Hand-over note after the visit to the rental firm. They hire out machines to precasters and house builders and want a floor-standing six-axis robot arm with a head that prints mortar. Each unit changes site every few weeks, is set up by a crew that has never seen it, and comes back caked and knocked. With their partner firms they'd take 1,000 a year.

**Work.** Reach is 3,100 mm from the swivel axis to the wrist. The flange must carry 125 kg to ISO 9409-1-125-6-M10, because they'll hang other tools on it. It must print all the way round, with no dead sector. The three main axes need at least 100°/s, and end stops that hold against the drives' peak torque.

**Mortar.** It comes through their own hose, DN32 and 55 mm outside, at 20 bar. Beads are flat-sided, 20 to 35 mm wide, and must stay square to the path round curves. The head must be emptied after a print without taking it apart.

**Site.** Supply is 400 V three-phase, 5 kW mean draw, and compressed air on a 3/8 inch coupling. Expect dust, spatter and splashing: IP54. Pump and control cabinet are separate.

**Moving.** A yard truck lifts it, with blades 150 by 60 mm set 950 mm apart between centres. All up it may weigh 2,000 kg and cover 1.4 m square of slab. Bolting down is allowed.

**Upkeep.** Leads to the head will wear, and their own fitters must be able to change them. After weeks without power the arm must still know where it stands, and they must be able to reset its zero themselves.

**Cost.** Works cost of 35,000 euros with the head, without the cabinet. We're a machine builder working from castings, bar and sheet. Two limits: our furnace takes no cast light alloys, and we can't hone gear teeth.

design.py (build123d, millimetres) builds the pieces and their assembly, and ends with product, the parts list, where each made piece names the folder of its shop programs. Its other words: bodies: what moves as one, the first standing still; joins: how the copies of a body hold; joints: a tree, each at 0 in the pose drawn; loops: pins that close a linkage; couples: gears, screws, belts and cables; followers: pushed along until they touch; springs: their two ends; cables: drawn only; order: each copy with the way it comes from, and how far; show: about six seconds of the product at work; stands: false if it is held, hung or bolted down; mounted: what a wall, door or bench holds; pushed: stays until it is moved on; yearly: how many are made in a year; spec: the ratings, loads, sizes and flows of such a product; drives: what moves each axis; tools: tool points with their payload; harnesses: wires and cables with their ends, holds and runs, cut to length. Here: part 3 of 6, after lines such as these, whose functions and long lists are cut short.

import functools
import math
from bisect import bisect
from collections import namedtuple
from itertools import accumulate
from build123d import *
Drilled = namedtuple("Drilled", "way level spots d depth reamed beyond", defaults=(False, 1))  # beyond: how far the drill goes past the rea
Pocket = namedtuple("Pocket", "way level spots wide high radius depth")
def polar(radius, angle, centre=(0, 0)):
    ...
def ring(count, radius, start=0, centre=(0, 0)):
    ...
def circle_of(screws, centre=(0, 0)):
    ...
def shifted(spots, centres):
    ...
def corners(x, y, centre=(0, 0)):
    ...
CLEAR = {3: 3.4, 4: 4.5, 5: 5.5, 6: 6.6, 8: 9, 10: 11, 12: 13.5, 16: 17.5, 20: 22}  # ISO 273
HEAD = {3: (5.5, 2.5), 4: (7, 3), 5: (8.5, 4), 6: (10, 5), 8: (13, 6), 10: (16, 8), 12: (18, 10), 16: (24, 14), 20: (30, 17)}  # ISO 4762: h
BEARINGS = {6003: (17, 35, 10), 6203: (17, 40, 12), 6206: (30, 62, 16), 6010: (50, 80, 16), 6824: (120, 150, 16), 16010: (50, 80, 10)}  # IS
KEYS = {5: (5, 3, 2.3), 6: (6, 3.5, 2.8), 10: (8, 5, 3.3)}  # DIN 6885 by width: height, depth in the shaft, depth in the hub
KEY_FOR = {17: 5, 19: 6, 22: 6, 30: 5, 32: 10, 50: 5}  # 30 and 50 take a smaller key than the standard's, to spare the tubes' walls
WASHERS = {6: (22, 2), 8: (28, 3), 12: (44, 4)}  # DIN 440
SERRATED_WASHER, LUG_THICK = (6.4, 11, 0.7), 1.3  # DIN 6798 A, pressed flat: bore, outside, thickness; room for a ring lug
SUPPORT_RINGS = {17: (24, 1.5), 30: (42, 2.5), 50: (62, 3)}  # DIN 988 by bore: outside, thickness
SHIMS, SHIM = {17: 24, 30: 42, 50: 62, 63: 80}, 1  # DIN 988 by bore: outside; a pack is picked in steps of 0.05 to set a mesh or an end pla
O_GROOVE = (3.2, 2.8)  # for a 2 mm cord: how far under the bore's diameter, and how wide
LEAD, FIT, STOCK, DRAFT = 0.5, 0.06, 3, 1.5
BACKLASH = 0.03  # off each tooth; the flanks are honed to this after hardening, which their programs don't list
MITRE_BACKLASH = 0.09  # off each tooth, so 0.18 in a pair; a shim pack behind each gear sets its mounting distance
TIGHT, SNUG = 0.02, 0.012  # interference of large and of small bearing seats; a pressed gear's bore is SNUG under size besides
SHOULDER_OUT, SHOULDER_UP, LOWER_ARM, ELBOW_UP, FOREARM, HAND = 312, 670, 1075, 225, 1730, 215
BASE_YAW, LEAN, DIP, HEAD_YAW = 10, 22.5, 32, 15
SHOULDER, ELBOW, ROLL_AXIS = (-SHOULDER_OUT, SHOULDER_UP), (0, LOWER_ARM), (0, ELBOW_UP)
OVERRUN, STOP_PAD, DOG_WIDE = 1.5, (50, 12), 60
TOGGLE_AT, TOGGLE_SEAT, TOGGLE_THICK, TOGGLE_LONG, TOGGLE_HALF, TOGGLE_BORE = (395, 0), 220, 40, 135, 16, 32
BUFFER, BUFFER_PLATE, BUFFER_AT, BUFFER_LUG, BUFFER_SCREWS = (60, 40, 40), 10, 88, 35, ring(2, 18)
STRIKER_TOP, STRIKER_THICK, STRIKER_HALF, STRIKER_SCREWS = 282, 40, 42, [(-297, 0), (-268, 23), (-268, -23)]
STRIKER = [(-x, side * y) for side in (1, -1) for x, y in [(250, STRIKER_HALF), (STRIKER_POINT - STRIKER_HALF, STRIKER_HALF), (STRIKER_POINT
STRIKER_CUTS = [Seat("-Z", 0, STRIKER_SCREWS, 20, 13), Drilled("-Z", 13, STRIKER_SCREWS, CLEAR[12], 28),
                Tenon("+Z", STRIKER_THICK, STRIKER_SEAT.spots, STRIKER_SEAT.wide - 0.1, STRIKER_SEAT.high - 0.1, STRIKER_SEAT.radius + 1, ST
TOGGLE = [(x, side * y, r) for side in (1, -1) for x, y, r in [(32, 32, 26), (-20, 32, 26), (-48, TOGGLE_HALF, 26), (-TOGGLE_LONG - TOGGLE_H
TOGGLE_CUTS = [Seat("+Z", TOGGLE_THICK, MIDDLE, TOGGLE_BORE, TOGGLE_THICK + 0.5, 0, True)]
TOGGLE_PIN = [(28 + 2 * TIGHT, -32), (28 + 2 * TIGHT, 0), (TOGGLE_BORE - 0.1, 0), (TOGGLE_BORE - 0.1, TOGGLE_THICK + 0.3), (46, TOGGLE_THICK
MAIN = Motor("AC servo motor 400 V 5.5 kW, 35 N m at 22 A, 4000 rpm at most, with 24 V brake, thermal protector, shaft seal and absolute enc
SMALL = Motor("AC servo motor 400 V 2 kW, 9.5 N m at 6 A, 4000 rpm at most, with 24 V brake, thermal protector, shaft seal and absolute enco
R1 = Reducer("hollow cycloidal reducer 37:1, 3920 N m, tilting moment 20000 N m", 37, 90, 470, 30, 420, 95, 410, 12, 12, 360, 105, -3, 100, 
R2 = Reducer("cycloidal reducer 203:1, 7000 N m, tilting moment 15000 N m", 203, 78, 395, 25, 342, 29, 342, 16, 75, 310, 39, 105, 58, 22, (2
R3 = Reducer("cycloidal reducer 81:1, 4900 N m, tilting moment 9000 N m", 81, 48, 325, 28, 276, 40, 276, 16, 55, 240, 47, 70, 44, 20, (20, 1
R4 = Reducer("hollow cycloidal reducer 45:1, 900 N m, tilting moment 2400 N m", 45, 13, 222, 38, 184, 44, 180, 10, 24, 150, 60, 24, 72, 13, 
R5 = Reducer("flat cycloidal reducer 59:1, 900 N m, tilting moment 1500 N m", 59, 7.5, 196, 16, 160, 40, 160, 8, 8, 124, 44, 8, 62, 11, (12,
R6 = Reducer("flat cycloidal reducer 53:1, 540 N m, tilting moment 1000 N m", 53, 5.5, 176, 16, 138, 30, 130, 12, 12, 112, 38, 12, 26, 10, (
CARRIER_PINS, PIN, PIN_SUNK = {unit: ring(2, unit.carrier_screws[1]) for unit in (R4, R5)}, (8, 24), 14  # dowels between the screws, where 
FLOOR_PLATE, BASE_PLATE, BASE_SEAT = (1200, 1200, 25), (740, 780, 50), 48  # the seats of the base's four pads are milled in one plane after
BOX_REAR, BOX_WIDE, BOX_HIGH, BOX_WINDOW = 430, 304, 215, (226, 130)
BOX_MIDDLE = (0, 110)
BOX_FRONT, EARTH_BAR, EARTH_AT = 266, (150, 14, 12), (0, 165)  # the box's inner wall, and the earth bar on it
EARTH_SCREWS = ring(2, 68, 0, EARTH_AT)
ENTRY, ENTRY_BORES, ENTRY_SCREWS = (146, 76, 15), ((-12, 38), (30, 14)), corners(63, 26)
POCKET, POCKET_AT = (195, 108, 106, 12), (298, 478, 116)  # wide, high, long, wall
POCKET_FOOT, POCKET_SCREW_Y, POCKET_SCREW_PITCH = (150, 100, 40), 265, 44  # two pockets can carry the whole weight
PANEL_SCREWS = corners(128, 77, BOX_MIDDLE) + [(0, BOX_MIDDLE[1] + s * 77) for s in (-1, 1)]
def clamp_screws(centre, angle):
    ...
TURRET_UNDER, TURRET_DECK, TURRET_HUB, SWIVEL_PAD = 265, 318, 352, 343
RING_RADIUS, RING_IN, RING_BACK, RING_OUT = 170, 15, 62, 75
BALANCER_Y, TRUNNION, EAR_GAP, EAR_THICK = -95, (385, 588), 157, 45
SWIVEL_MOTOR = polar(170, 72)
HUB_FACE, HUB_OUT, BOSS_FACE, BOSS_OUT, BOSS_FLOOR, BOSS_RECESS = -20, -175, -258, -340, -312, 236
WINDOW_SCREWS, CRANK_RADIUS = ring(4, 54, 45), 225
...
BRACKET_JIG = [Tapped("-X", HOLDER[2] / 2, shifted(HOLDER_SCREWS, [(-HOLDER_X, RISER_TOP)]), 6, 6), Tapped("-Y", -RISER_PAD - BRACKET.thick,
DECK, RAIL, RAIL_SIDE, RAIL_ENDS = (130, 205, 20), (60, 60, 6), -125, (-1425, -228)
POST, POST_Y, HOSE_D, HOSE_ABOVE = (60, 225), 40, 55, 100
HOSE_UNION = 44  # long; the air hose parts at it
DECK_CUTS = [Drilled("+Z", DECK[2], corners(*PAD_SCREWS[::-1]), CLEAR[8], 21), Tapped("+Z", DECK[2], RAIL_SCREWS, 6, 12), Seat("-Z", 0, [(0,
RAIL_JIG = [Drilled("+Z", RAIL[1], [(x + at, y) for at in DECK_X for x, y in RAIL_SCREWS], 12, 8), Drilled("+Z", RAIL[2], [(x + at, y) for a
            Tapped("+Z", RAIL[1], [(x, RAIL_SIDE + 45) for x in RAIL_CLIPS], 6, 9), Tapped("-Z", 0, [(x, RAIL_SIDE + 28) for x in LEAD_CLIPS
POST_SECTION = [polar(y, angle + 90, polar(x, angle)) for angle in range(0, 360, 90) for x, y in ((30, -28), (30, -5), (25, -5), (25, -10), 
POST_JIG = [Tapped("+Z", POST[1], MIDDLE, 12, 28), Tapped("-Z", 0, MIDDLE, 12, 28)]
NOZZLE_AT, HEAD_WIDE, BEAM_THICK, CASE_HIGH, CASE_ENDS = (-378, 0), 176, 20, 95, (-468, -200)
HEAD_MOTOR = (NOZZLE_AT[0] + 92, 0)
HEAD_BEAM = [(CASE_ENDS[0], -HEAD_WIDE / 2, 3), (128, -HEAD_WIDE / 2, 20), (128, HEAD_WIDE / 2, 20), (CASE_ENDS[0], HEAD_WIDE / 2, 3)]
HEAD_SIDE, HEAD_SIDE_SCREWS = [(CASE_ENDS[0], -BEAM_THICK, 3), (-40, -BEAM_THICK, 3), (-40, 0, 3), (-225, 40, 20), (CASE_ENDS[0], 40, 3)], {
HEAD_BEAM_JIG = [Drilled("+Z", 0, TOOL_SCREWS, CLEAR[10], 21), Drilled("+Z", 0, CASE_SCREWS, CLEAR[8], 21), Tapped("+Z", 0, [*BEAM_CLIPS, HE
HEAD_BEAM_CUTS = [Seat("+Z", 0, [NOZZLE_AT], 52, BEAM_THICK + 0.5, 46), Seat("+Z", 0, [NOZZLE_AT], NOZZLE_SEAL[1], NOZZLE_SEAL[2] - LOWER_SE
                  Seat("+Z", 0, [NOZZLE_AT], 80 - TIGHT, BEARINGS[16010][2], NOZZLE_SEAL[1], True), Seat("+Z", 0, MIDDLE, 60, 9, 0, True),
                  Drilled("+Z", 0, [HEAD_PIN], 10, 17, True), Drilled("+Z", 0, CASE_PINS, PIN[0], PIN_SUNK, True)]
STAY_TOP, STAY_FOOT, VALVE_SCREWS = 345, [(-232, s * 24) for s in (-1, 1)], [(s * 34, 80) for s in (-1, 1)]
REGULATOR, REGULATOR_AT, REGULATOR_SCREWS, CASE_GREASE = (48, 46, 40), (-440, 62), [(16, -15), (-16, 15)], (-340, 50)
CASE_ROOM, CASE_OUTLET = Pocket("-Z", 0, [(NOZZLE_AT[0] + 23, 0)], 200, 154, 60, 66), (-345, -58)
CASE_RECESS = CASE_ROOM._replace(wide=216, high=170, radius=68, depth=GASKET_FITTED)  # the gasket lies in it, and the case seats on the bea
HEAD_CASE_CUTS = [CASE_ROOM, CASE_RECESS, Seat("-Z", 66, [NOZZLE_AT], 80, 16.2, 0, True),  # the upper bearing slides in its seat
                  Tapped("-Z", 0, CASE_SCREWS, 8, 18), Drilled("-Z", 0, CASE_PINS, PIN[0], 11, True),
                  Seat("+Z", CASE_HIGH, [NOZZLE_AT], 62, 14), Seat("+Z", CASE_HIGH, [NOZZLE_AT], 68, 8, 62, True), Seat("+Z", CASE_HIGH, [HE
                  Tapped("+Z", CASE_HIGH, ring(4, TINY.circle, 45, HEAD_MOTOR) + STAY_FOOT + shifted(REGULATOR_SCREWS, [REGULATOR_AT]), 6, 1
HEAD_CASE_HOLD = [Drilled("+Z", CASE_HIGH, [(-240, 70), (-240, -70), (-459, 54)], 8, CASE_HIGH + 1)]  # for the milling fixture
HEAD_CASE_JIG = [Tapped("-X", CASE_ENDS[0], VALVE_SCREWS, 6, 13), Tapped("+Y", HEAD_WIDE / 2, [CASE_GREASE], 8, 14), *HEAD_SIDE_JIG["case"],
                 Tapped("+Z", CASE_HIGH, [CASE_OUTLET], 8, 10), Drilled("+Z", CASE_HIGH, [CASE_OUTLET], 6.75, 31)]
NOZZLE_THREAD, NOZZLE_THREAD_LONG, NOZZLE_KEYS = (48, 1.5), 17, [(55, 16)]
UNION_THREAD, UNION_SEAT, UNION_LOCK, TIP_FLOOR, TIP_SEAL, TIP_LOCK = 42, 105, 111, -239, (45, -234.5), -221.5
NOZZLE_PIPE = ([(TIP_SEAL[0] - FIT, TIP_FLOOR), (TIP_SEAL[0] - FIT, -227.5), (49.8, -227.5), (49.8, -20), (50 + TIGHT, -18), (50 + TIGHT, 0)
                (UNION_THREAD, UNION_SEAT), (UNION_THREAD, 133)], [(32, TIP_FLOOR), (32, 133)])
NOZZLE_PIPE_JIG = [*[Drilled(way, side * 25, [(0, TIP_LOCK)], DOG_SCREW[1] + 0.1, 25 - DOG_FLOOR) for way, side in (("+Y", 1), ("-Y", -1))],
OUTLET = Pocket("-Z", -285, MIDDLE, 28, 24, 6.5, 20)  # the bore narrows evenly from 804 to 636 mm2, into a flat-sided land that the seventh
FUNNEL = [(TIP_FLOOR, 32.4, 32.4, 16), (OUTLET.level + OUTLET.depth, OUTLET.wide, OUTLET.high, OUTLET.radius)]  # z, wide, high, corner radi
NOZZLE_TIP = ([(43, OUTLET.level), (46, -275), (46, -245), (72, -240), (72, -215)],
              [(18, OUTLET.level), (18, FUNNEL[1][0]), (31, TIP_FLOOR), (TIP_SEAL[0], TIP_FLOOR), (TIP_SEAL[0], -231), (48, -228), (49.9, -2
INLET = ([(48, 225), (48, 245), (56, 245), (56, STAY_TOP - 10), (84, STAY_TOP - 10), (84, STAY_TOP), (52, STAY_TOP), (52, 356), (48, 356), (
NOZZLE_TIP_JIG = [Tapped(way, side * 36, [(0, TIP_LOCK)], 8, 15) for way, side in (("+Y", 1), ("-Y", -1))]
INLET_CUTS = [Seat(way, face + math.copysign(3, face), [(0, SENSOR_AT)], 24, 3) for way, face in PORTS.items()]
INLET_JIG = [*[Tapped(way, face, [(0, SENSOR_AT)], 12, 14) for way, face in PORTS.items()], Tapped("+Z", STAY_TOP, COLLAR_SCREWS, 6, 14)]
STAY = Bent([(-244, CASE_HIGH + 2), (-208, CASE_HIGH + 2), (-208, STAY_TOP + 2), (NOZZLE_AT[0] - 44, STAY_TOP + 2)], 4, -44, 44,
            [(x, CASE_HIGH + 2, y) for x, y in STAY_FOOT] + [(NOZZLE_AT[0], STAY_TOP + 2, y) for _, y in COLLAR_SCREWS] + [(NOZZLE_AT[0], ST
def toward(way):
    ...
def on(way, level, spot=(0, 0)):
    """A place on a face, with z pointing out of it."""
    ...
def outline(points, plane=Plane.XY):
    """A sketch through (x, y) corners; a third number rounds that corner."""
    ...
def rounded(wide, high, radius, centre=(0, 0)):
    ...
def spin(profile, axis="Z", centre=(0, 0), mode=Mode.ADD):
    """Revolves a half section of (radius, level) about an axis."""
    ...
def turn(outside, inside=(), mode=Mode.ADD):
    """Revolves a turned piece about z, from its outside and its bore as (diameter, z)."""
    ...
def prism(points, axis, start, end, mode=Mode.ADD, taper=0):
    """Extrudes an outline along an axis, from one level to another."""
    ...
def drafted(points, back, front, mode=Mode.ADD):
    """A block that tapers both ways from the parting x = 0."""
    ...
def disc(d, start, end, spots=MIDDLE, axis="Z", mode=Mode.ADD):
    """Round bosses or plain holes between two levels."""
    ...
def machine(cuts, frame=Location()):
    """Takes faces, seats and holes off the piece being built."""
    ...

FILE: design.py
def bend_housing_skin():
    with BuildPart() as skin:
        spin(NOSE)
        spin([(0, -70), (34, -70), (34, 6, 14), (0, 6)], "Y", QUILLS[1])
        with BuildPart():  # the web up to the round cheek
            prism([(-76, -70), (-54, -118, 40), (-50, -150, 12), (0, -151), (50, -150, 12), (54, -118, 40), (76, -70)], "Y", 50, 110)
            drafted([(64, -160), (84, -160), (100, -115, 20), (100, -60), (64, -60)], -80, 80, Mode.INTERSECT)
        spin(DISC, "Y")
        with BuildPart():
            prism(CHEEK, "Y", CHEEK_OUT - STOCK, CHEEK_IN + 2)
            drafted(rounded(80, 300, 5, (CHEEK_IN - 40, -40)), -70, 70, Mode.INTERSECT)
    return skin.part


def bend_housing_room():
    with BuildPart() as room:
        spin(DISC_ROOM, "Y")
        spin([(0, -112), (26, -112), (26, -150), (61, -150), (61, NOSE_FACE - 30), (0, NOSE_FACE - 30)])
        prism(rounded(84, 162, 14, (0, -52)), "Y", CHEEK_OUT - 30, CHEEK_FLOOR - STOCK)
        for centre, end in zip(QUILLS, (-40, -14)):
            disc(48, CHEEK_OUT, end, [centre], "Y")
    return room.part


def make_bend_housing():
    with BuildPart() as housing:
        add(bend_housing_skin())
        add(bend_housing_room(), mode=Mode.SUBTRACT)
        machine(BEND_CUTS + BEND_JIG)
    return housing.part


def balancer_shell_skin():
    with BuildPart() as skin:
        spin(SHELL)
        with BuildPart() as flange:
            prism(rounded(SHELL_SQUARE, SHELL_SQUARE, 60), "Z", SHELL_MOUTH - SHELL_FLANGE, SHELL_MOUTH + STOCK)
            fillet(flange.edges().group_by(Axis.Z)[0], 4)
        with BuildPart():  # the blend from the barrel into the flange's corners
            back = SHELL_MOUTH - SHELL_FLANGE
            spin([(0, back - 48), (143, back - 48), (146, back + 1, 32), (184, back + 1), (184, back + 6), (0, back + 6)])
            prism(rounded(SHELL_SQUARE - 4, SHELL_SQUARE - 4, 58), "Z", 0, SHELL_MOUTH, Mode.INTERSECT)
        spin([(0, -SHELL_BOSS - STOCK), (38, -SHELL_BOSS - STOCK), (41, 0), (38, SHELL_BOSS + STOCK), (0, SHELL_BOSS + STOCK)], "Y")
    return skin.part


def balancer_shell_room():
    with BuildPart() as room:
        spin(SHELL_ROOM)
    return room.part


def make_balancer_shell():
    with BuildPart() as shell:
        add(balancer_shell_skin())
        add(balancer_shell_room(), mode=Mode.SUBTRACT)
        machine(SHELL_JIG + SHELL_CUTS)
        machine(SHELL_PORT_JIG, SHELL_PORT)
    return shell.part


# ================================================================ Turned pieces, gears and shafts
def eased(outside, inside=()):
    """The same profiles with a lead-in chamfer on every square outside corner."""
    def ease(profile, side):
        out, last = [], len(profile) - 1
        for k, (d, z) in enumerate(profile):
            rises = k == 0 or profile[k - 1][1] == z and side * (d - profile[k - 1][0]) > 3 * LEAD
            falls = k == last or profile[k + 1][1] == z and side * (d - profile[k + 1][0]) > 3 * LEAD
            if d < 12:
                out.append((d, z))
            elif rises and profile[k + 1][0] == d:
                out += [(d - side * 2 * LEAD, z), (d, z + LEAD)]
            elif falls and profile[k - 1][0] == d:
                out += [(d, z - LEAD), (d - side * 2 * LEAD, z)]
            else:
                out.append((d, z))
        return out
    return ease(outside, 1), ease(inside, -1)


def keyway(bore):
    """Width of the hub's keyway, and how far it reaches from the axis."""
    return KEY_FOR[bore], bore / 2 + KEYS[KEY_FOR[bore]][2]


def cut_keyway(bore, start, end):
    wide, reach = keyway(bore)
    prism([(0, -wide / 2), (reach, -wide / 2), (reach, wide / 2), (0, wide / 2)], "Z", start, end, Mode.SUBTRACT)


def keyseats(d, keys):
    wide = KEY_FOR[d]
    return [Pocket("+X", d / 2, [(0, z)], wide, long, wide / 2, KEYS[wide][1]) for z, long in keys]


def half_tooth(module, teeth, radius, backlash):
    """Half the angle that a 20 degree involute tooth takes up at that radius, in radians."""
    involute, pressure = lambda a: math.tan(a) - a, math.radians(20)
    base = module * teeth / 2 * math.cos(pressure)
    return (math.pi * module / 2 - backlash) / (module * teeth) + involute(pressure) - involute(math.acos(min(1, base / radius)))


def tooth_gap(module, teeth, place, corner=0, backlash=BACKLASH):
    """The outline of the gap between two teeth; place(radius, angle from the gap's middle) gives its points."""
    pitch = module * teeth / 2
    root, over = pitch - 1.25 * module, pitch + 1.15 * module
    foot = root + 0.8 * corner
    low = max(foot, pitch * math.cos(math.radians(20)))
    flank = lambda r, side, inward=0: place(r, side * (math.pi / teeth - half_tooth(module, teeth, max(r, foot), backlash) - inward / r))
    edges = [Edge.make_line(flank(r, -1, inward), flank(r, 1, inward)) for r, inward in ((root, corner), (over, 0))]
    for side in (-1, 1):
        edges.append(Edge.make_spline([flank(low + (over - low) * t, side) for t in (0, 0.12, 0.35, 0.65, 1)]))
        if low > foot:
            edges.append(Edge.make_line(flank(foot, side), flank(low, side)))
        if corner:
            edges.append(Edge.make_three_point_arc(flank(root, side, corner), flank(root + 0.24 * corner, side, 0.3 * corner), flank(foot, side)))
    return Wire(edges)


def spur_gear(gear, cuts=()):
    gap = Face(tooth_gap(gear.module, gear.teeth, lambda r, a: Vector(*polar(r, math.degrees(a) + 180 / gear.teeth), gear.start)))
    with BuildPart() as wheel:
        turn(gear.outside, eased(gear.outside, gear.inside)[1])
        extrude([gap.rotate(Axis.Z, 360 * k / gear.teeth) for k in range(gear.teeth)], gear.end - gear.start, dir=(0, 0, 1), mode=Mode.SUBTRACT)
        if gear.bore:
            cut_keyway(gear.bore, gear.outside[0][1], gear.outside[-1][1])
        machine(cuts)
    return wheel.part


def mitre_point(mitre, radius, angle):
    """A point of the back cone, from its place on the spur gear that this cone unrolls to."""
    r = radius / math.sqrt(2)
    return Vector(*polar(r, math.degrees(angle) * math.sqrt(2) + 180 / mitre.teeth), mitre.module * mitre.teeth - r)


def mitre_toe(mitre):
    """The small end of the teeth, as a share of the large end."""
    return 1 - mitre.face / (mitre.module * mitre.teeth / math.sqrt(2))


def mitre_blank(mitre):
    size, toe, rise = mitre.module * mitre.teeth, mitre_toe(mitre), mitre.module / math.sqrt(2)
    front, back, tip = mitre.inside[0][1], mitre.hub[0][1], (size + 2 * rise, size / 2 - rise)
    land = tip[1] * toe + 0.4
    return [(tip[0] * land / tip[1], land), tip, (2 * (size - back), back), *mitre.hub], [(2 * (size * toe - land), land), (2 * (size * toe - front), front), *eased([], mitre.inside)[1]]


def mitre_gear(mitre):
    gap = Solid.make_loft([tooth_gap(mitre.module, mitre.teeth * math.sqrt(2), lambda r, a: mitre_point(mitre, r, a) * share, mitre.module / 3, MITRE_BACKLASH) for share in (mitre_toe(mitre) - 0.04, 1.04)], True)
    with BuildPart() as wheel:
        turn(*mitre_blank(mitre))
        with PolarLocations(0, mitre.teeth):
            add(gap, mode=Mode.SUBTRACT)
        cut_keyway(mitre.bore, 0, mitre.hub[-1][1])
    return wheel.part


def turned_piece(outside, inside=(), cuts=(), seals=()):
    """seals: O-ring grooves, as the bore that each seals in and its z."""
    with BuildPart() as piece:
        turn(*eased(outside, inside))
        for bore, z in seals:
            turn(*spacer(bore - O_GROOVE[0], bore, z - O_GROOVE[1] / 2, z + O_GROOVE[1] / 2), Mode.SUBTRACT)
        machine(cuts)
    return piece.part


def journal_of(shaft):
    return shaft.d + (TIGHT if shaft is ROLL_SHAFT else SNUG)


def steady(shaft, tube):
    return spacer(shaft.d + 1 + FIT, tube.bore - STEADY_PLAY, *STEADY_SPAN)


def drive_shaft(shaft, cuts=()):
    """Bright tube or bar, 1 over its ground journals."""
    (start, end), (first, last), journal = shaft.ends, shaft.journals, journal_of(shaft)
    nose, lead = journal - 2 * SHAFT_LEAD[0], SHAFT_LEAD[1]
    with BuildPart() as piece:
        turn([(nose, start), (journal, start + lead), (journal, first), (shaft.d + 1, first), (shaft.d + 1, last), (journal, last), (journal, end - lead), (nose, end)], [(shaft.bore, start), (shaft.bore, end)])
        machine([*keyseats(shaft.d, shaft.keys), *cuts])
    return piece.part


def make_centre_gear():
    return spur_gear(CENTRE_GEAR, CENTRE_GEAR_JIG + CENTRE_GEAR_CUTS)


def make_swivel_pinion():
    return spur_gear(SWIVEL_PINION)


def make_elbow_pinion():
    return spur_gear(ELBOW_PINION)


def make_elbow_gear():
    return spur_gear(ELBOW_GEAR)


def make_roll_pinion():
    return spur_gear(ROLL_PINION)


def make_wrist_pinion():
    return spur_gear(WRIST_PINION)


def make_flange_pinion():
    return spur_gear(FLANGE_PINION)


def make_roll_gear():
    return spur_gear(ROLL_GEAR)


def make_bend_gear():
    return spur_gear(BEND_GEAR)


def make_flange_gear():
    return spur_gear(FLANGE_GEAR)


def make_cross_gear():
    return spur_gear(CROSS_GEAR)


def make_idler_gear():
    return spur_gear(IDLER_GEAR)


def make_nozzle_gear():
    return spur_gear(NOZZLE_GEAR)


def make_nozzle_pinion():
    return spur_gear(NOZZLE_PINION)


def make_small_mitre_gear():
    return mitre_gear(SMALL_MITRE)


def make_large_mitre_gear():
    return mitre_gear(LARGE_MITRE)


def make_stem_mitre_gear():
    return mitre_gear(STEM_MITRE)


def make_roll_shaft():
    return drive_shaft(ROLL_SHAFT)


def make_bend_shaft():
    return drive_shaft(BEND_SHAFT)


def make_flange_shaft():
    return drive_shaft(FLANGE_SHAFT, FLANGE_SHAFT_JIG)


def make_bend_steady():
    return turned_piece(*steady(BEND_SHAFT, ROLL_SHAFT))


def make_flange_steady():
    return turned_piece(*steady(FLANGE_SHAFT, BEND_SHAFT))


def make_cross_shaft():
    return turned_piece(CROSS_SHAFT, cuts=keyseats(17, CROSS_KEYS))


def make_quill():
    return turned_piece(*QUILL, QUILL_CUTS, [QUILL_SEAL])


def make_idler_stud():
    return turned_piece(IDLER_STUD, cuts=IDLER_STUD_CUTS)


def make_nest_spacer():
    return turned_piece(*NEST_SPACER)


def make_stem_spacer():
    return turned_piece(*STEM_SPACER)


def make_neck_sleeve():
    return turned_piece(*NECK_SLEEVE)


def make_cable_tube():
    return turned_piece(*CABLE_TUBE, CABLE_TUBE_JIG)


def make_tool_flange():
    return turned_piece(*TOOL_FLANGE, TOOL_FLANGE_JIG + TOOL_FLANGE_CUTS)


def make_centring_ring():
    return turned_piece(*CENTRING_RING)


def make_tube_mouth():
    return turned_piece(*TUBE_MOUTH)


def make_toggle_pin():
    return turned_piece(TOGGLE_PIN)


def make_spring_plate():
    return turned_piece(*PISTON, PISTON_JIG + PISTON_CUTS)


def make_rod_bush():
    return turned_piece(*BUSH)


def make_trunnion_pin():
    return turned_piece(TRUNNION_PIN, cuts=TRUNNION_JIG)


def make_crank_pin():
    return turned_piece(CRANK_PIN, cuts=CRANK_JIG)


def make_nozzle_pipe():
    return turned_piece(*NOZZLE_PIPE, keyseats(50, NOZZLE_KEYS) + NOZZLE_PIPE_JIG, [TIP_SEAL])


def nozzle_tip(wide):
    """A tip for a bead of that width."""
    with BuildPart() as tip:
        turn(*eased(*NOZZLE_TIP))
        loft([outline(rounded(*size), Plane.XY.offset(z)) for z, *size in (FUNNEL[0], (FUNNEL[1][0], wide, *FUNNEL[1][2:]))], ruled=True, mode=Mode.SUBTRACT)
        machine([OUTLET._replace(wide=wide), *NOZZLE_TIP_JIG])
    return tip.part


def make_nozzle_tip():
    return nozzle_tip(OUTLET.wide)


def make_narrow_tip():
    return nozzle_tip(20)


def make_wide_tip():
    return nozzle_tip(35)


def make_inlet_pipe():
    return turned_piece(*INLET, INLET_CUTS + INLET_JIG)


def make_balancer_rod():
    with BuildPart() as rod:
        disc(ROD_D, ROD_END, -EYE_SHANK)
        machine(ROD_JIG)
    return rod.part


def make_rod_eye():
    with BuildPart() as eye:
        prism(EYE, "Z", 0, EYE_WIDE)
        machine(EYE_CUTS)
    return eye.part


def coil_spring(wire, outside, *_):
    with BuildPart() as spring:
        turn([(outside, 0), (outside, SPRING_FITTED)], [(outside - 2 * wire, 0), (outside - 2 * wire, SPRING_FITTED)])
    return spring.part


def make_outer_spring():
    return coil_spring(*SPRINGS["outer"])


def make_middle_spring():
    return coil_spring(*SPRINGS["middle"])


def make_inner_spring():
    return coil_spring(*SPRINGS["inner"])


# ================================================================ Plates, sections and sheet
def make_floor_plate():
    with BuildPart() as plate:
        prism(rounded(*FLOOR_PLATE[:2], 10), "Z", 0, FLOOR_PLATE[2])
        machine(FLOOR_JIG)
    return plate.part

def make_base_plate():
    with BuildPart() as plate:
        prism(rounded(*BASE_PLATE[:2], 10), "Z", 0, BASE_PLATE[2])
        machine(BASE_PLATE_HOLD + BASE_PLATE_CUTS + BASE_PLATE_JIG)
    return plate.part


def make_end_plate():
    with BuildPart() as plate:
        prism(rounded(SHELL_SQUARE, SHELL_SQUARE, 60), "Z", 0, END_PLATE)
        machine(END_PLATE_JIG + END_PLATE_CUTS)
    return plate.part


def make_stop_toggle():
    with BuildPart() as toggle:
        prism(TOGGLE, "Z", 0, TOGGLE_THICK)
        machine(TOGGLE_CUTS)
    return toggle.part


def make_striker():
    with BuildPart() as striker:
        prism(STRIKER, "Z", 0, STRIKER_THICK)
        machine(STRIKER_CUTS)
    return striker.part


def make_fork_pocket():
    wide, high, long, wall = POCKET
    with BuildPart() as pocket:
        prism(rounded(wide, high, 2 * wall), "X", -long / 2, long / 2)
        prism(rounded(wide - 2 * wall, high - 2 * wall, wall), "X", -long / 2, long / 2, Mode.SUBTRACT)
    return pocket.part


def make_pocket_foot():
    wide, high, wall = POCKET_FOOT
    with BuildPart() as foot:
        prism([(0, 0), (wide, 0), (wide, wall), (wall, wall), (wall, high), (0, high)], "X", -POCKET[2] / 2, POCKET[2] / 2)
        machine(POCKET_FOOT_JIG)
    return foot.part


def make_cheek_cover():
    with BuildPart() as cover:
        prism(CHEEK, "Z", 0, COVER_THICK)
        disc(CLEAR[5], 0, COVER_THICK, CHEEK_SCREWS, mode=Mode.SUBTRACT)
        disc(8, 0, COVER_THICK, [CHEEK_OUTLET], mode=Mode.SUBTRACT)  # grease outlet
    return cover.part


def cheek_window():
    return rounded(CHEEK_POCKET.wide, CHEEK_POCKET.high, CHEEK_POCKET.radius, *CHEEK_POCKET.spots)


def make_cheek_gasket():
    with BuildPart() as gasket:
        prism(CHEEK, "Z", 0, GASKET)
        prism(cheek_window(), "Z", 0, GASKET, Mode.SUBTRACT)
        disc(CLEAR[5], 0, GASKET, CHEEK_SCREWS, mode=Mode.SUBTRACT)
    return gasket.part


def make_disc_gasket():
    with BuildPart() as gasket:
        disc(2 * DISC[-2][0], 0, GASKET)
        disc(DISC_MOUTH, 0, GASKET, mode=Mode.SUBTRACT)
        disc(CLEAR[5], 0, GASKET, DISC_SCREWS, mode=Mode.SUBTRACT)
    return gasket.part


def make_disc_cover():
    with BuildPart() as cover:
        disc(2 * DISC[-2][0], 0, COVER_THICK)
        disc(CLEAR[5], 0, COVER_THICK, DISC_SCREWS, mode=Mode.SUBTRACT)
        disc(8, 0, COVER_THICK, mode=Mode.SUBTRACT)  # grease inlet
    return cover.part


def make_window_cover():
    with BuildPart() as cover:
        disc(WINDOW_COVER[0], 0, WINDOW_COVER[1])
        disc(CLEAR[6], 0, WINDOW_COVER[1], WINDOW_SCREWS, mode=Mode.SUBTRACT)
    return cover.part


def panel_holes():
    """Round holes of the socket plate, as (diameter, centres): screws, air inlet, cell holder, the board's standoffs, the sockets' threads."""
    return [(CLEAR[6], shifted(PANEL_SCREWS, [(0, -BOX_MIDDLE[1])])), (20, [AIR_INLET]), (CELL_THREAD, [CELL_AT]), (4.2, shifted(BOARD_HOLES, [BOARD_AT])), (4, SOCKET_SCREWS)]


def panel_windows():
    return [rounded(pitch - 18, 35, 2, centre) for centre, pitch in SOCKETS.values()]


def make_socket_plate():
    with BuildPart() as plate:
        prism(rounded(*PANEL[:2], 8), "Z", 0, PANEL[2])
        for window in panel_windows():
            prism(window, "Z", 0, PANEL[2], Mode.SUBTRACT)
        for d, spots in panel_holes():
            disc(d, 0, PANEL[2], spots, mode=Mode.SUBTRACT)
    return plate.part


def make_panel_gasket():
    with BuildPart() as gasket:
        prism(rounded(*PANEL[:2], 8), "Z", 0, GASKET)
        prism(rounded(*BOX_WINDOW, 16), "Z", 0, GASKET, Mode.SUBTRACT)
        disc(CLEAR[6], 0, GASKET, panel_holes()[0][1], mode=Mode.SUBTRACT)
    return gasket.part


def make_battery_board():
    with BuildPart() as board:
        prism(corners(BOARD[0] / 2, BOARD[1] / 2), "Z", 0, BOARD[2])
        disc(3.2, 0, BOARD[2], BOARD_HOLES, mode=Mode.SUBTRACT)
    return board.part


def thickened(line, thick):
    """The outline of a strip along a middle line, bent with an inside radius of one thickness."""
    ways = [(Vector(b) - Vector(a)).normalized() for a, b in zip(line, line[1:])]
    sides = [[], []]
    for spot, a, b in zip(line, ways[:1] + ways, ways + ways[-1:]):
        across, bend = Vector(-a.Y - b.Y, a.X + b.X) / (1 + a.dot(b)), a.cross(b).Z
        for points, side in zip(sides, (1, -1)):
            p = Vector(spot) + across * side * thick / 2
            points.append((p.X, p.Y, 0 if abs(bend) < 1e-6 else thick if side * bend > 0 else 2 * thick))
    return sides[0] + sides[1][::-1]


def hood_roof(hood):
    """Half the width of the neck that joins a hood's end to its back, and that end's outline."""
    (back, neck), (corner, half) = hood.line[3], hood.line[4]
    neck, start, half = neck - 2 * hood.thick, back + 1.5 * hood.thick, half + hood.thick / 2
    side = [(start, neck), (start + hood.thick, neck), (corner, half), (hood.roof, half, 6)]
    return neck, side + [(p[0], -p[1], *p[2:]) for p in reversed(side)]


def bent_piece(sheet, cuts=()):
    t = sheet.thick
    with BuildPart() as piece:
        prism(thickened(sheet.line, t), "Z", sheet.start, sheet.end)
        if sheet.roof:
            (neck, roof), back = hood_roof(sheet), sheet.line[3][0]
            prism(thickened([(back, sheet.end - t), (back, sheet.end + 1.5 * t), (back + 2 * t, sheet.end + 1.5 * t)], t), "Y", -neck, neck)
            prism(roof, "Z", sheet.end + t, sheet.end + 2 * t)
        for x, y, z, *size in sheet.holes:
            disc(size[0] if size else CLEAR[6], y - t, y + t, [(x, z)], "Y", Mode.SUBTRACT)
        machine(cuts)
    return piece.part


def make_shoulder_hood():
    return bent_piece(SHOULDER_HOOD)


def make_swivel_hood():
    return bent_piece(SWIVEL_HOOD)


def make_elbow_hood():
    return bent_piece(ELBOW_HOOD)


def make_arm_guard():
    return bent_piece(ARM_GUARD)


def make_turret_guard():
    return bent_piece(TURRET_GUARD)


def make_head_stay():
    return bent_piece(STAY)


def make_clamp_bracket():
    return bent_piece(BRACKET, BRACKET_JIG)


def rail_section():
    wide, high, wall = RAIL
    return [(RAIL_SIDE + y, z) for y, z in ((0, 0), (wide, 0), (wide, wall), (wall, wall), (wall, high - wall), (wide, high - wall), (wide, high), (0, high))]


def make_service_rail():
    with BuildPart() as rail:
        prism(rail_section(), "X", *RAIL_ENDS)
        machine(RAIL_JIG)
    return rail.part


def make_deck():
    with BuildPart() as deck:
        prism(corners(DECK[0] / 2, DECK[1] / 2, (0, RAIL_SIDE + DECK[1] / 2)), "Z", 0, DECK[2])
        machine(DECK_CUTS)
    return deck.part


def make_hose_post():
    with BuildPart() as post:
        prism(POST_SECTION, "Z", 0, POST[1])
        machine(POST_JIG)
    return post.part


def make_head_beam():
    with BuildPart() as beam:
        prism(HEAD_BEAM, "Z", -BEAM_THICK, 0)
        machine(HEAD_BEAM_JIG + HEAD_BEAM_CUTS)
    return beam.part


def make_head_case():
    with BuildPart() as case:
        prism([(-HEAD_WIDE / 2, 0), (HEAD_WIDE / 2, 0), (HEAD_WIDE / 2, CASE_HIGH), (-HEAD_WIDE / 2, CASE_HIGH)], "X", *CASE_ENDS)
        machine(HEAD_CASE_HOLD + HEAD_CASE_CUTS + HEAD_CASE_JIG)
    return case.part


def case_gasket_edges():
    return [rounded(cut.wide, cut.high, cut.radius, *cut.spots) for cut in (CASE_RECESS, CASE_ROOM)]


def make_case_gasket():
    edge, window = case_gasket_edges()
    with BuildPart() as gasket:
        prism(edge, "Z", 0, GASKET)
        prism(window, "Z", 0, GASKET, Mode.SUBTRACT)
    return gasket.part


def make_head_side():
    with BuildPart() as side:
        prism(HEAD_SIDE, "Z", 0, COVER_THICK)
        disc(CLEAR[6], 0, COVER_THICK, sum(HEAD_SIDE_SCREWS.values(), []), mode=Mode.SUBTRACT)
    return side.part


# ================================================================ Bought units
def socket_mouths(motor):
    """Where a motor's power and encoder plugs go in; both come out along +x."""
    if motor is SMALL:
        return [(8, 42, -motor.length - 18), (motor.cap / 2 + 8, 0, -motor.length - 18)]
    return [(motor.square / 2 + 14, 0, 30 - motor.length), (motor.cap / 2 + 12, 0, -motor.length - motor.cap_high / 2)]


def motor_room(motor):
    """The housing's bore, and where the winding and the brake end."""
    return 0.78 * motor.square, -0.68 * motor.length, 14 - motor.length


@functools.cache
def make_motor_housing(motor):
    bore, _, rear = motor_room(motor)
    x, y, z = socket_mouths(motor)[0]
    with BuildPart() as housing:
        prism(corners(motor.square / 2, motor.square / 2), "Z", -motor.flange, 0)
        disc(2 * motor.circle + 2.3 * motor.screw, -motor.flange, 0, mode=Mode.INTERSECT)
        with BuildPart():
            prism(corners(motor.square / 2, motor.square / 2), "Z", -motor.length, -motor.flange)
            prism(ring(4, (motor.circle - motor.screw) * math.sqrt(2)), "Z", -motor.length, -motor.flange, Mode.INTERSECT)
        turn([(motor.pilot - FIT, 0), (motor.pilot - FIT, 4 - LEAD), (motor.pilot - 2 * LEAD, 4)])
        turn([(motor.pilot + 9.2, -1.55), (motor.pilot + 9.2, 0)], [(motor.pilot + 2.8, -1.55), (motor.pilot + 2.8, 0)], Mode.SUBTRACT)
        prism(rounded(52, 52, 4, (y, z)) if motor is MAIN else rounded(24, 36, 4, (y, z + 6)), "X", x - 22, x)
        disc(bore, rear, -motor.flange, mode=Mode.SUBTRACT)
        for face in (-2.5, 10 - motor.length):
            disc(2 * motor.shaft + 0.1, face - 7.1, face + 0.1, mode=Mode.SUBTRACT)
        disc(motor.shaft + 8.2, -motor.length, 4, mode=Mode.SUBTRACT)
        disc(CLEAR[motor.screw], -motor.flange, 0, ring(4, motor.circle, 45), mode=Mode.SUBTRACT)
        for side in (-1, 1) if HOOD_SCREWS[motor] else ():
            disc(6, side * (motor.square / 2 - 11), side * motor.square / 2, [(x, -z) for x, z in HOOD_SCREWS[motor]], "Y", Mode.SUBTRACT)
    return housing.part


@functools.cache
def make_motor_rotor(motor):
    bore, winding, _ = motor_room(motor)
    neck, shaft = motor.shaft + 8, motor.shaft
    with BuildPart() as rotor:
        turn([(neck, -motor.length + 1), (neck, winding), (0.58 * bore, winding), (0.58 * bore, -motor.flange - 6), (neck, -motor.flange - 6), (neck, motor.shoulder),
              (shaft, motor.shoulder), (shaft, motor.end - LEAD), (shaft - 2 * LEAD, motor.end)])
        machine(keyseats(motor.shaft, [((motor.shoulder + motor.end) / 2, motor.key)]))
        disc(motor.end_screw, motor.end - 30, motor.end, mode=Mode.SUBTRACT)
    return rotor.part


@functools.cache
def plain_ring(bore, outside, start, end):
    with BuildPart() as piece:
        turn([(outside, start), (outside, end)], [(bore, start), (bore, end)])
    return piece.part


def make_needle_bearing():
    """HK4020-2RS; the drawn cup is oversize until it is pressed in."""
    return plain_ring(40, 47.05, 0, 20)


def make_motor_winding(motor):
    bore, winding, _ = motor_room(motor)
    return plain_ring(0.6 * bore, bore, winding, -motor.flange - 2)


def make_motor_brake(motor):
    bore, winding, rear = motor_room(motor)
    return plain_ring(motor.shaft + 8.4, 0.9 * bore, rear, winding - 6)


def make_motor_bearing(motor):
    return plain_ring(motor.shaft + 8.1, 2 * motor.shaft, -7, 0)


@functools.cache
def make_motor_encoder(motor):
    x, y, z = socket_mouths(motor)[1]
    with BuildPart() as encoder:
        spin([(0, -motor.length - motor.cap_high), (motor.cap / 2 - 2, -motor.length - motor.cap_high, 6), (motor.cap / 2, -motor.length), (0, -motor.length)])
        disc(18, 0, x, [(y, z)], "X")
    return encoder.part


def reducer_rings(unit):
    """The section of a reducer's lip seal, and where its two main bearings and that seal start."""
    size = round((unit.spigot - 12 - unit.carrier) * 0.2) + 3
    seal, threads = unit.front - size - 1, unit.out - 10 - unit.carrier_screws[2]
    return size, (max(-unit.back, -unit.tail) + 2, min(seal, threads) - 2 - unit.race, seal)


def spigot_seal(unit):
    """Where the O-ring sits on the spigot that goes into the casting."""
    return unit.thick + 8 if unit is R5 else -unit.pilot / 2


def make_reducer_case(unit):
    size, starts = reducer_rings(unit)
    tail = [(unit.spigot - 12, -unit.back), (unit.spigot - 12, -unit.pilot)] if unit.back > unit.pilot else []
    with BuildPart() as case:
        turn(*eased([*tail, (unit.spigot - FIT, -unit.pilot), (unit.spigot - FIT, 0), (unit.flange, 0), (unit.flange, unit.thick), (unit.body - FIT, unit.thick), (unit.body - FIT, unit.front)],
                    [(unit.carrier + 0.1, -unit.back), (unit.carrier + 0.1, unit.front)]))
        if unit in (R2, R5):  # the case is the output, and is closed behind the input's end
            disc(unit.carrier + 6, -unit.tail - 1.8, -unit.back)
            disc(unit.carrier + 0.1, -unit.tail - 0.3, -unit.back, mode=Mode.SUBTRACT)
        if unit is R2:  # grease ways
            disc(30, -unit.tail - 1.8, -unit.tail, ring(4, 72), mode=Mode.SUBTRACT)
        if unit is R5:  # ways to the carrier's screws
            disc(15, -unit.tail - 1.8, -unit.tail, ring(*R5.carrier_screws[:2], R5.carrier_screws[3] + DIP), mode=Mode.SUBTRACT)
        for z, wide in zip(starts, (unit.race, unit.race, size)):
            disc(unit.carrier + 2 * size, z, z + wide, mode=Mode.SUBTRACT)
        add(plain_ring(unit.spigot - 3.2, unit.spigot, spigot_seal(unit) - 1.4, spigot_seal(unit) + 1.4), mode=Mode.SUBTRACT)
        disc(CLEAR[unit.case_screws[2]], 0, unit.thick, circle_of(unit.case_screws), mode=Mode.SUBTRACT)
    return case.part


def carrier_threads(unit):
    """Tapped holes in a carrier's output face, as (size, centres)."""
    return [] if unit is R5 else [(unit.carrier_screws[2], circle_of(unit.carrier_screws))] + [(6, GUIDE_SCREWS)] * (unit is R1)


def collar(unit):
    return 148 if unit is R1 else unit.bore + 8


def make_reducer_carrier(unit):
    size, starts = reducer_rings(unit)
    with BuildPart() as carrier:
        turn(*eased([(unit.carrier - FIT, -unit.tail), (unit.carrier - FIT, unit.out)]))
        for z in starts[:2]:  # the main bearings' raceways
            add(plain_ring(unit.carrier + 2 * (size - unit.race) - FIT, unit.carrier, z - FIT, z + unit.race + FIT), mode=Mode.SUBTRACT)
        if unit is R5:  # a pilot, and screws right through
            turn([(80 - FIT, unit.out), (80 - FIT, unit.out + 4 - LEAD), (80 - 2 * LEAD, unit.out + 4)])
            with Locations(*[on("-Z", -unit.tail, spot) for spot in circle_of(unit.carrier_screws)]):
                CounterBoreHole(CLEAR[8] / 2, 7, 9)
        if unit in FACE_SEALS:
            add(plain_ring(FACE_SEALS[unit] - 1.2, FACE_SEALS[unit] + 5.2, unit.out - 1.55, unit.out), mode=Mode.SUBTRACT)
        if unit is R1:
            disc(140, -unit.tail, 52, mode=Mode.SUBTRACT)
        disc(unit.bore, -unit.tail, unit.out + (-6 if unit is R6 else 4), mode=Mode.SUBTRACT)
        disc(collar(unit) + FIT, INPUT_COLLAR[0] - FIT, INPUT_COLLAR[1] + FIT, mode=Mode.SUBTRACT)
        for d, spots in carrier_threads(unit):
            disc(d, unit.out - 10 - d, unit.out, spots, mode=Mode.SUBTRACT)
        if unit in CARRIER_PINS:
            disc(PIN[0], unit.out - 11, unit.out, CARRIER_PINS[unit], mode=Mode.SUBTRACT)
    return carrier.part


def make_reducer_input(unit):
    with BuildPart() as shaft:
        turn(*eased(*INPUTS[unit]))
        add(plain_ring({R1: 130, R4: 60}.get(unit, 0), collar(unit), *INPUT_COLLAR))
        if unit in (R2, R4):
            cut_keyway(*{R2: (32, 36, 87), R4: (50, -44, 13)}[unit])
        elif unit is not R1:
            machine(keyseats(*{R3: (32, [ELBOW_KEY]), R5: (30, [BEND_KEY]), R6: (17, [(-24, 14)])}[unit]))
        else:
            disc(8, -23, -5, CENTRE_SCREWS, mode=Mode.SUBTRACT)
        if unit is R4:
            disc(53.2, ROLL_SHAFT_SEAL - 1.4, ROLL_SHAFT_SEAL + 1.4, mode=Mode.SUBTRACT)
    return shaft.part


def make_reducer_bearing(unit):
    size = reducer_rings(unit)[0]
    return plain_ring(unit.carrier + 2 * (size - unit.race), unit.carrier + 2 * size, 0, unit.race)


def make_reducer_seal(unit):
    """Its lip presses on the carrier."""
    size = reducer_rings(unit)[0]
    return plain_ring(unit.carrier - 0.3 * size, unit.carrier + 2 * size, 0, size)


def make_swivel_rotor():
    bore = [(UNION_THREAD + 0.5, UNION_SEAT), (UNION_THREAD + 0.5, 118), (UNION_THREAD, 118), (UNION_THREAD, 137), (32, 137), (32, 212)]
    return turned_piece([(62, UNION_SEAT), (62, 148), (44, 148), (44, 212)], bore, [Drilled("+Y", 31, [(0, UNION_LOCK)], 6, 62)])


def make_swivel_body():
    return turned_piece([(76, 150), (76, 222), (62, 228), (62, 245)], [(44.1, 150), (44.1, 213), (32, 213), (32, 221), (48, 221), (48, 240), (49, 240), (49, 245)])


def make_pressure_sensor():
    with BuildPart() as sensor:
        turn([(12, -10), (12, 0), (22, 0), (22, 21), (48, 25), (48, 69), (16, 73), (16, 81)])
        add(plain_ring(13, 19.2, 0, 1.55), mode=Mode.SUBTRACT)
    return sensor.part


def make_air_valve():
    with BuildPart() as valve:
        prism(rounded(90, 76, 5, (0, 52)), "X", -20, 0)
        prism(rounded(52, 56, 5, (0, 42)), "X", -66, -20)
        disc(38, -34, 14, [(-44, 0)])
        disc(18, 26, 40, [(-44, 42)], "Y")
        disc(CLEAR[6], -20, 0, VALVE_SCREWS, "X", Mode.SUBTRACT)
    return valve.part


def make_hose_support():
    with BuildPart() as support:
        spin([(HOSE_D / 2 + 6, -32), (56, -32, 6), (56, -20), (64, -20, 4), (64, 20, 4), (56, 20), (56, 32, 6), (HOSE_D / 2 + 6, 32), (HOSE_D / 2 + 0.5, 10), (HOSE_D / 2 + 0.5, -10)], "X", (0, HOSE_ABOVE))
        turn([(12, -22), (12, 0), (56, 0), (56, 10), (34, 16), (34, 44)])
        prism(rounded(26, 24, 6, (0, HOSE_ABOVE + 70)), "X", -13, 13)  # latch
    return support.part


@functools.cache
def make_twin_clamp(bore):
    wide, long, high = CLAMP
    with BuildPart() as clamp:
        prism([(-wide / 2, 0), (wide / 2, 0), (wide / 2, high, 4), (-wide / 2, high, 4)], "Y", -long / 2, long / 2)
        for x, d in ((CLAMP_BORES[0][0], bore), CLAMP_BORES[1]):
            disc(d, -long, long, [(x, high / 2)], "Y", Mode.SUBTRACT)
        with Locations(*[(x, y, high) for x, y in clamp_screws((0, 0), 0)]):
            CounterBoreHole(CLEAR[6] / 2, 5.5, high - CLAMP_GRIP)
    return clamp.part


def make_conduit_holder():
    wide, long, high = HOLDER
    with BuildPart() as holder:
        prism([(-wide / 2, 0), (wide / 2, 0), (wide / 2, high, 1), (-wide / 2, high, 1)], "Y", -long / 2, long / 2)
        disc(ENTRY_BORES[0][1], -long, long, [(0, high / 2)], "Y", Mode.SUBTRACT)
        with Locations(*[(x, y, high) for x, y in HOLDER_SCREWS]):
            CounterBoreHole(CLEAR[6] / 2, 5.5, 8)
    return holder.part


def make_entry_frame():
    with BuildPart() as frame:
        prism(rounded(*ENTRY[:2], 10), "Z", 0, ENTRY[2])
        for x, d in ENTRY_BORES:
            disc(d, 0, ENTRY[2], [(x, 0)], mode=Mode.SUBTRACT)
        disc(CLEAR[6], 0, ENTRY[2], ENTRY_SCREWS, mode=Mode.SUBTRACT)
    return frame.part


def clip_high(bore):
    return max(22, bore / 2 + 7)


@functools.cache
def make_clip(bore, stud):
    with BuildPart() as clip:
        turn([(6, -stud), (6, 0), (13, 0), (13, clip_high(bore))])
        disc(bore + 7, -8, 8, [(0, clip_high(bore))], "X")
        disc(bore, -8, 8, [(0, clip_high(bore))], "X", Mode.SUBTRACT)
    return clip.part


def make_hose_union():
    with BuildPart() as union:
        turn([(6, -6), (6, 0), (13, 0), (13, clip_high(14))])
        disc(23, -HOSE_UNION / 2, HOSE_UNION / 2, [(0, clip_high(14))], "X")
    return union.part


def make_panel_socket(pitch):
    with BuildPart() as socket:
        prism(rounded(pitch + 10, 44, 4), "Z", 0, 4)
        prism(rounded(pitch - 10, 43, 4), "Z", 4, 28)
        prism(rounded(pitch - 19, 34, 3), "Z", -12, 0)
        prism(rounded(pitch - 18, 35, 2), "Z", 12, 28, Mode.SUBTRACT)
        disc(CLEAR[4], 0, 4, corners(pitch / 2, 16), mode=Mode.SUBTRACT)
    return socket.part


def make_lock_nut(d):
    with BuildPart() as nut:
        prism(ring(6, 0.58 * (d + 6)), "Z", 0, 6)
        disc(d, 0, 6, mode=Mode.SUBTRACT)
    return nut.part


def make_cell_holder():
    with BuildPart() as holder:
        turn([(32, -48), (32, -14), (CELL_THREAD, -14), (CELL_THREAD, 0), (44, 0), (44, 3), (38, 3), (38, 14), (36, 15)])
        prism(corners(12, 1.2), "Z", 12, 15, Mode.SUBTRACT)  # the cap's coin slot
    return holder.part


def make_earth_bar():
    long, wide, high = EARTH_BAR
    with BuildPart() as terminal:
        prism(corners(long / 2, wide / 2), "Z", 0, 3)
        prism(corners(long / 2 - 16, wide / 2), "Z", 3, high)
        disc(CLEAR[6], 0, 3, shifted(EARTH_SCREWS, [(0, -EARTH_AT[1])]), mode=Mode.SUBTRACT)
    return terminal.part


def make_air_regulator():
    wide, deep, high = REGULATOR
    with BuildPart() as regulator:
        prism(rounded(wide, deep, 4), "Z", 0, high)
        turn([(26, high), (26, high + 10), (30, high + 10), (28, high + 34)])
        disc(CLEAR[6], 0, high, REGULATOR_SCREWS, mode=Mode.SUBTRACT)
    return regulator.part


def make_check_valve():
    with BuildPart() as valve:
        turn([(12, -10), (12, 0), (22, 0), (22, 6), (16, 6), (16, 38)])
        prism(ring(6, 11), "Z", 6, 18)
        add(plain_ring(13, 19.2, 0, 1.55), mode=Mode.SUBTRACT)
    return valve.part


def make_sealing_cap():
    return turned_piece([(49.4, -10), (50.1, -8), (50.1, 0), (58, 0), (58, 5)], [(45, -10), (45, 2), (0, 2), (0, 5)])


def make_eyebolt():
    """DIN 580, M10."""
    with BuildPart() as bolt:
        turn([(10, -17), (10, 0), (25, 0), (23, 5), (12, 8)])
        with Locations(on("+Y", 0, (0, 22.5))):
            Torus(17.5, 4.9)
    return bolt.part


def make_rod_wiper():
    with BuildPart() as wiper:
        turn([(50, 0), (50, 7), (42, 10)], [(44, 0), (44, 5), (ROD_D - 0.3, 10)])
    return wiper.part


def make_support_ring(d):
    return plain_ring(d + FIT, SUPPORT_RINGS[d][0], 0, SUPPORT_RINGS[d][1])


def make_shim(d):
    return plain_ring(d + FIT, SHIMS[d] - FIT, 0, SHIM)


def make_lock_washer():
    return plain_ring(*SERRATED_WASHER[:2], 0, SERRATED_WASHER[2])


def make_air_inlet():
    with BuildPart() as union:
        prism(ring(6, 15), "Z", 0, 18)
        disc(20, -16, 0)
        disc(12, 0, 18, mode=Mode.SUBTRACT)
    return union.part


@functools.cache
def make_grease_nipple():
    with BuildPart() as nipple:
        turn([(8, -5.5), (8, 4), (4.5, 6), (4.5, 8), (6.5, 10), (4, 13)])
        prism(ring(6, 6), "Z", 0, 4)
    return nipple.part


@functools.cache
def make_grease_plug():
    with BuildPart() as plug:
        disc(8, -6, 0)
        prism(ring(6, 2.3), "Z", -3, 0, Mode.SUBTRACT)
    return plug.part


def make_pipe_gasket(thread):
    return plain_ring(32, thread - 2, -2.5, 2.5)


def make_swivel_buffer():
    with BuildPart() as buffer:
        prism(rounded(*BUFFER[:2], 3), "Z", 0, BUFFER[2])
        chamfer(buffer.edges().group_by(Axis.Z)[-1], 1)
        disc(8, 0, BUFFER_PLATE + 2, BUFFER_SCREWS, mode=Mode.SUBTRACT)
    return buffer.part


def make_stop_pad():
    with BuildPart() as pad:
        spin([(0, -16), (5, -16), (5, 0), (STOP_PAD[0] / 2, 0), (STOP_PAD[0] / 2, STOP_PAD[1], 2), (0, STOP_PAD[1])])
    return pad.part


@functools.cache
def make_anchor():
    """What stands above the slab: stud, washer and nut."""
    with BuildPart() as anchor:
        turn([(20, -FLOOR_PLATE[2]), (20, 0), (37, 0), (37, 3), (20, 3), (20, 33), (17, 35)])
        prism(ring(6, 17.3), "Z", 3, 21)
    return anchor.part


@functools.cache
def make_screw(d, long):
    """ISO 4762."""
    head, socket = HEAD[d]
    with BuildPart() as screw:
        turn([(d - 1, -long), (d, 0.5 - long), (d, 0), (head, 0), (head, 0.9 * d), (head - 0.18 * d, d)])
        prism(ring(6, socket / math.sqrt(3)), "Z", 0.45 * d, d, Mode.SUBTRACT)
    return screw.part


@functools.cache
def make_button_screw(long):
    """ISO 7380, M6."""
    with BuildPart() as screw:
        turn([(5, -long), (6, 0.5 - long), (6, 0), (10.5, 0), (10.5, 0.5), (9.5, 1.3), (4.4, 3.3)])
        prism(ring(6, 4 / math.sqrt(3)), "Z", 1.2, 3.3, Mode.SUBTRACT)
    return screw.part


@functools.cache
def make_set_screw(d, long, dog=0, dog_long=0):
    """ISO 4026, or with a dog point ISO 4028."""
    end = [(dog, -long), (dog, dog_long - long), (d, dog_long - long + 1)] if dog else [(0.8 * d, -long), (d, 0.1 * d - long)]
    with BuildPart() as screw:
        turn([*end, (d, 0)])
        prism(ring(6, d / 2 / math.sqrt(3)), "Z", -0.6 * d, 0, Mode.SUBTRACT)
    return screw.part


def make_washer(d):
    return plain_ring(CLEAR[d], WASHERS[d][0], 0, WASHERS[d][1])


@functools.cache
def make_key(d, long):
    """A parallel key for that shaft, lying on x = 0."""
    wide = KEY_FOR[d]
    with BuildPart() as key:
        prism(rounded(wide, long, wide / 2), "X", 0, KEYS[wide][0])
    return key.part


def make_dowel(d, long):
    return turned_piece([(d, 0), (d, long)])


def make_bearing_ring(size, inner, outer):
    """The part of a ball bearing between two shares of its section; the balls, which go with the outer part, run in the inner ring's groove."""
    bore, outside, wide = BEARINGS[size]
    small, large, track = (bore + (outside - bore) * share for share in (inner, outer, 0.32))
    with BuildPart() as part:
        add(plain_ring(small + FIT * (inner > 0), large, 0, wide))
        if large == track:
            add(plain_ring(track - 2, track, 0.3 * wide - FIT, 0.7 * wide + FIT), mode=Mode.SUBTRACT)
        if small == track:
            add(plain_ring(track - 2 + FIT, large, 0.3 * wide, 0.7 * wide))
    return part.part


@functools.cache
def make_o_ring(bore):
    with BuildPart() as seal:
        Torus(bore / 2 + 1, 1)
    return seal.part


def make_lip_seal(shaft, outside, wide=12):
    """DIN 3760."""
    with BuildPart() as seal:
        turn([(outside, 0), (outside, wide)], [(outside - 4, 0), (outside - 4, wide - 3), (shaft + 6, wide - 3), (shaft + 5, 2), (shaft - 0.3, 3), (shaft + 2, wide)])
    return seal.part


# ================================================================ Where the links stand
TURRET = Pos(0, 0, FLOOR_PLATE[2] + BASE_SEAT)
BASE = TURRET * Rot(0, 0, BASE_YAW)
LOWER = TURRET * Pos(-SHOULDER_OUT, 0, SHOULDER_UP) * Rot(0, LEAN, 0)
UPPER = LOWER * Pos(0, 0, LOWER_ARM) * Rot(0, -LEAN - DIP, 0)
FORE = UPPER * Pos(GEARBOX_FRONT, 0, ELBOW_UP) * Rot(0, -90, 0)
WRIST = UPPER * Pos(-FOREARM, 0, ELBOW_UP)
BEND = WRIST * Rot(0, DIP, 0)
TOOL = BEND * Pos(0, 0, -HAND) * Rot(0, 0, HEAD_YAW)
PIVOT, CRANK_AT = (TURRET * on("+Y", BALANCER_Y, TRUNNION)).position, (LOWER * on("+Y", BALANCER_Y, CRANK)).position
BALANCER = Plane(PIVOT, x_dir=Vector(0, 1, 0).cross(CRANK_AT - PIVOT), z_dir=CRANK_AT - PIVOT).location
ROD_OUT = (CRANK_AT - PIVOT).length

ROD = BALANCER * Pos(0, 0, ROD_OUT)
SPRING_FITTED = SHELL_MOUTH + SPRING_SUNK - ROD_OUT - PISTON_FACE


def spot(frame, x=0, y=0, z=0):
    return list((frame * Pos(x, y, z)).position)


def heading(frame, way="+Z"):
    return list((frame * Pos(toward(way))).position - frame.position)


def up(frame, z):
    return frame * Pos(0, 0, z)


def pattern(frame, way, level, spots):
    return [frame * on(way, level, centre) for centre in spots]


def keyed(frame, d, z):
    """The floor of a keyseat."""
    return frame * Pos(d / 2 - KEYS[KEY_FOR[d]][1], 0, z)


def meshed(frame, gear, other_frame, other):
    """The frame, turned about its own axis until its gear's teeth stand in the other's gaps."""
    def phase(own, theirs, teeth):
        to = (own.inverse() * up(theirs, 1)).position
        return math.degrees(math.atan2(to.Y, to.X)) * teeth / 360
    side = -1 if Vector(heading(frame)).dot(Vector(heading(other_frame))) < -0.5 else 1
    return frame * Rot(0, 0, (phase(frame, other_frame, gear.teeth) + side * phase(other_frame, frame, other.teeth) - 0.5) % 1 * 360 / gear.teeth)


# Reducers: the case, then the carrier
SWIVEL_CASE, SWIVEL_CARRIER = (frame * on("-Z", TURRET_UNDER) for frame in (TURRET, BASE))
SHOULDER_CASE, SHOULDER_CARRIER = LOWER * on("+Y", HUB_FACE), TURRET * on("+Y", HUB_FACE, SHOULDER)
ELBOW_CASE, ELBOW_CARRIER = UPPER * on("-Y", DRUM_FACE), LOWER * on("-Y", DRUM_FACE, ELBOW)
ROLL_UNIT = WRIST * on("-X", ROLL_CASE)
BEND_CASE, BEND_CARRIER = (frame * on("-Y", DISC_FLOOR + R5.thick) for frame in (BEND, WRIST))
FLANGE_UNIT = BEND * on("-Z", NOSE_FACE)
# The wrist's trains
SHAFTS = WRIST * on("+X", 0)
BEND_WHEEL = meshed(WRIST * on("+Y", 0), LARGE_MITRE, SHAFTS, STEM_MITRE)
QUILL_PLACES, IDLER_PLACE = pattern(BEND, "-Y", 0, QUILLS), BEND * on("-Y", 0, IDLER)
CROSS = meshed(QUILL_PLACES[0], SMALL_MITRE, SHAFTS, SMALL_MITRE)
IDLER_WHEEL = meshed(IDLER_PLACE, IDLER_GEAR, CROSS, CROSS_GEAR)
LAY = meshed(QUILL_PLACES[1], CROSS_GEAR, IDLER_WHEEL, IDLER_GEAR)
LAST_WHEEL = meshed(BEND * on("-Z", -LAY_DROP), SMALL_MITRE, LAY, SMALL_MITRE)
NOZZLE = TOOL * on("+Z", 0, NOZZLE_AT)
# Motors, with the shaft along z and the sockets toward x, and their rotors
M1 = TURRET * on("-Z", SWIVEL_PAD, SWIVEL_MOTOR)
M2 = TURRET * on("-Y", RING_OUT, SHOULDER) * Rot(0, 0, -90)
M3 = UPPER * on("-Y", ELBOW_PAD, ELBOW_MOTOR)
M4, M5, M6 = (UPPER * on("-X", GEARBOX_REAR, centre) * Rot(0, 0, 90) for centre in WRIST_MOTORS.values())
M7 = TOOL * on("-Z", CASE_HIGH, HEAD_MOTOR) * Rot(0, 0, 90)
ROTOR1, ROTOR2, ROTOR3 = meshed(M1, SWIVEL_PINION, TURRET, CENTRE_GEAR), M2 * Rot(0, 0, 90), meshed(M3, ELBOW_PINION, ELBOW_CASE, ELBOW_GEAR)
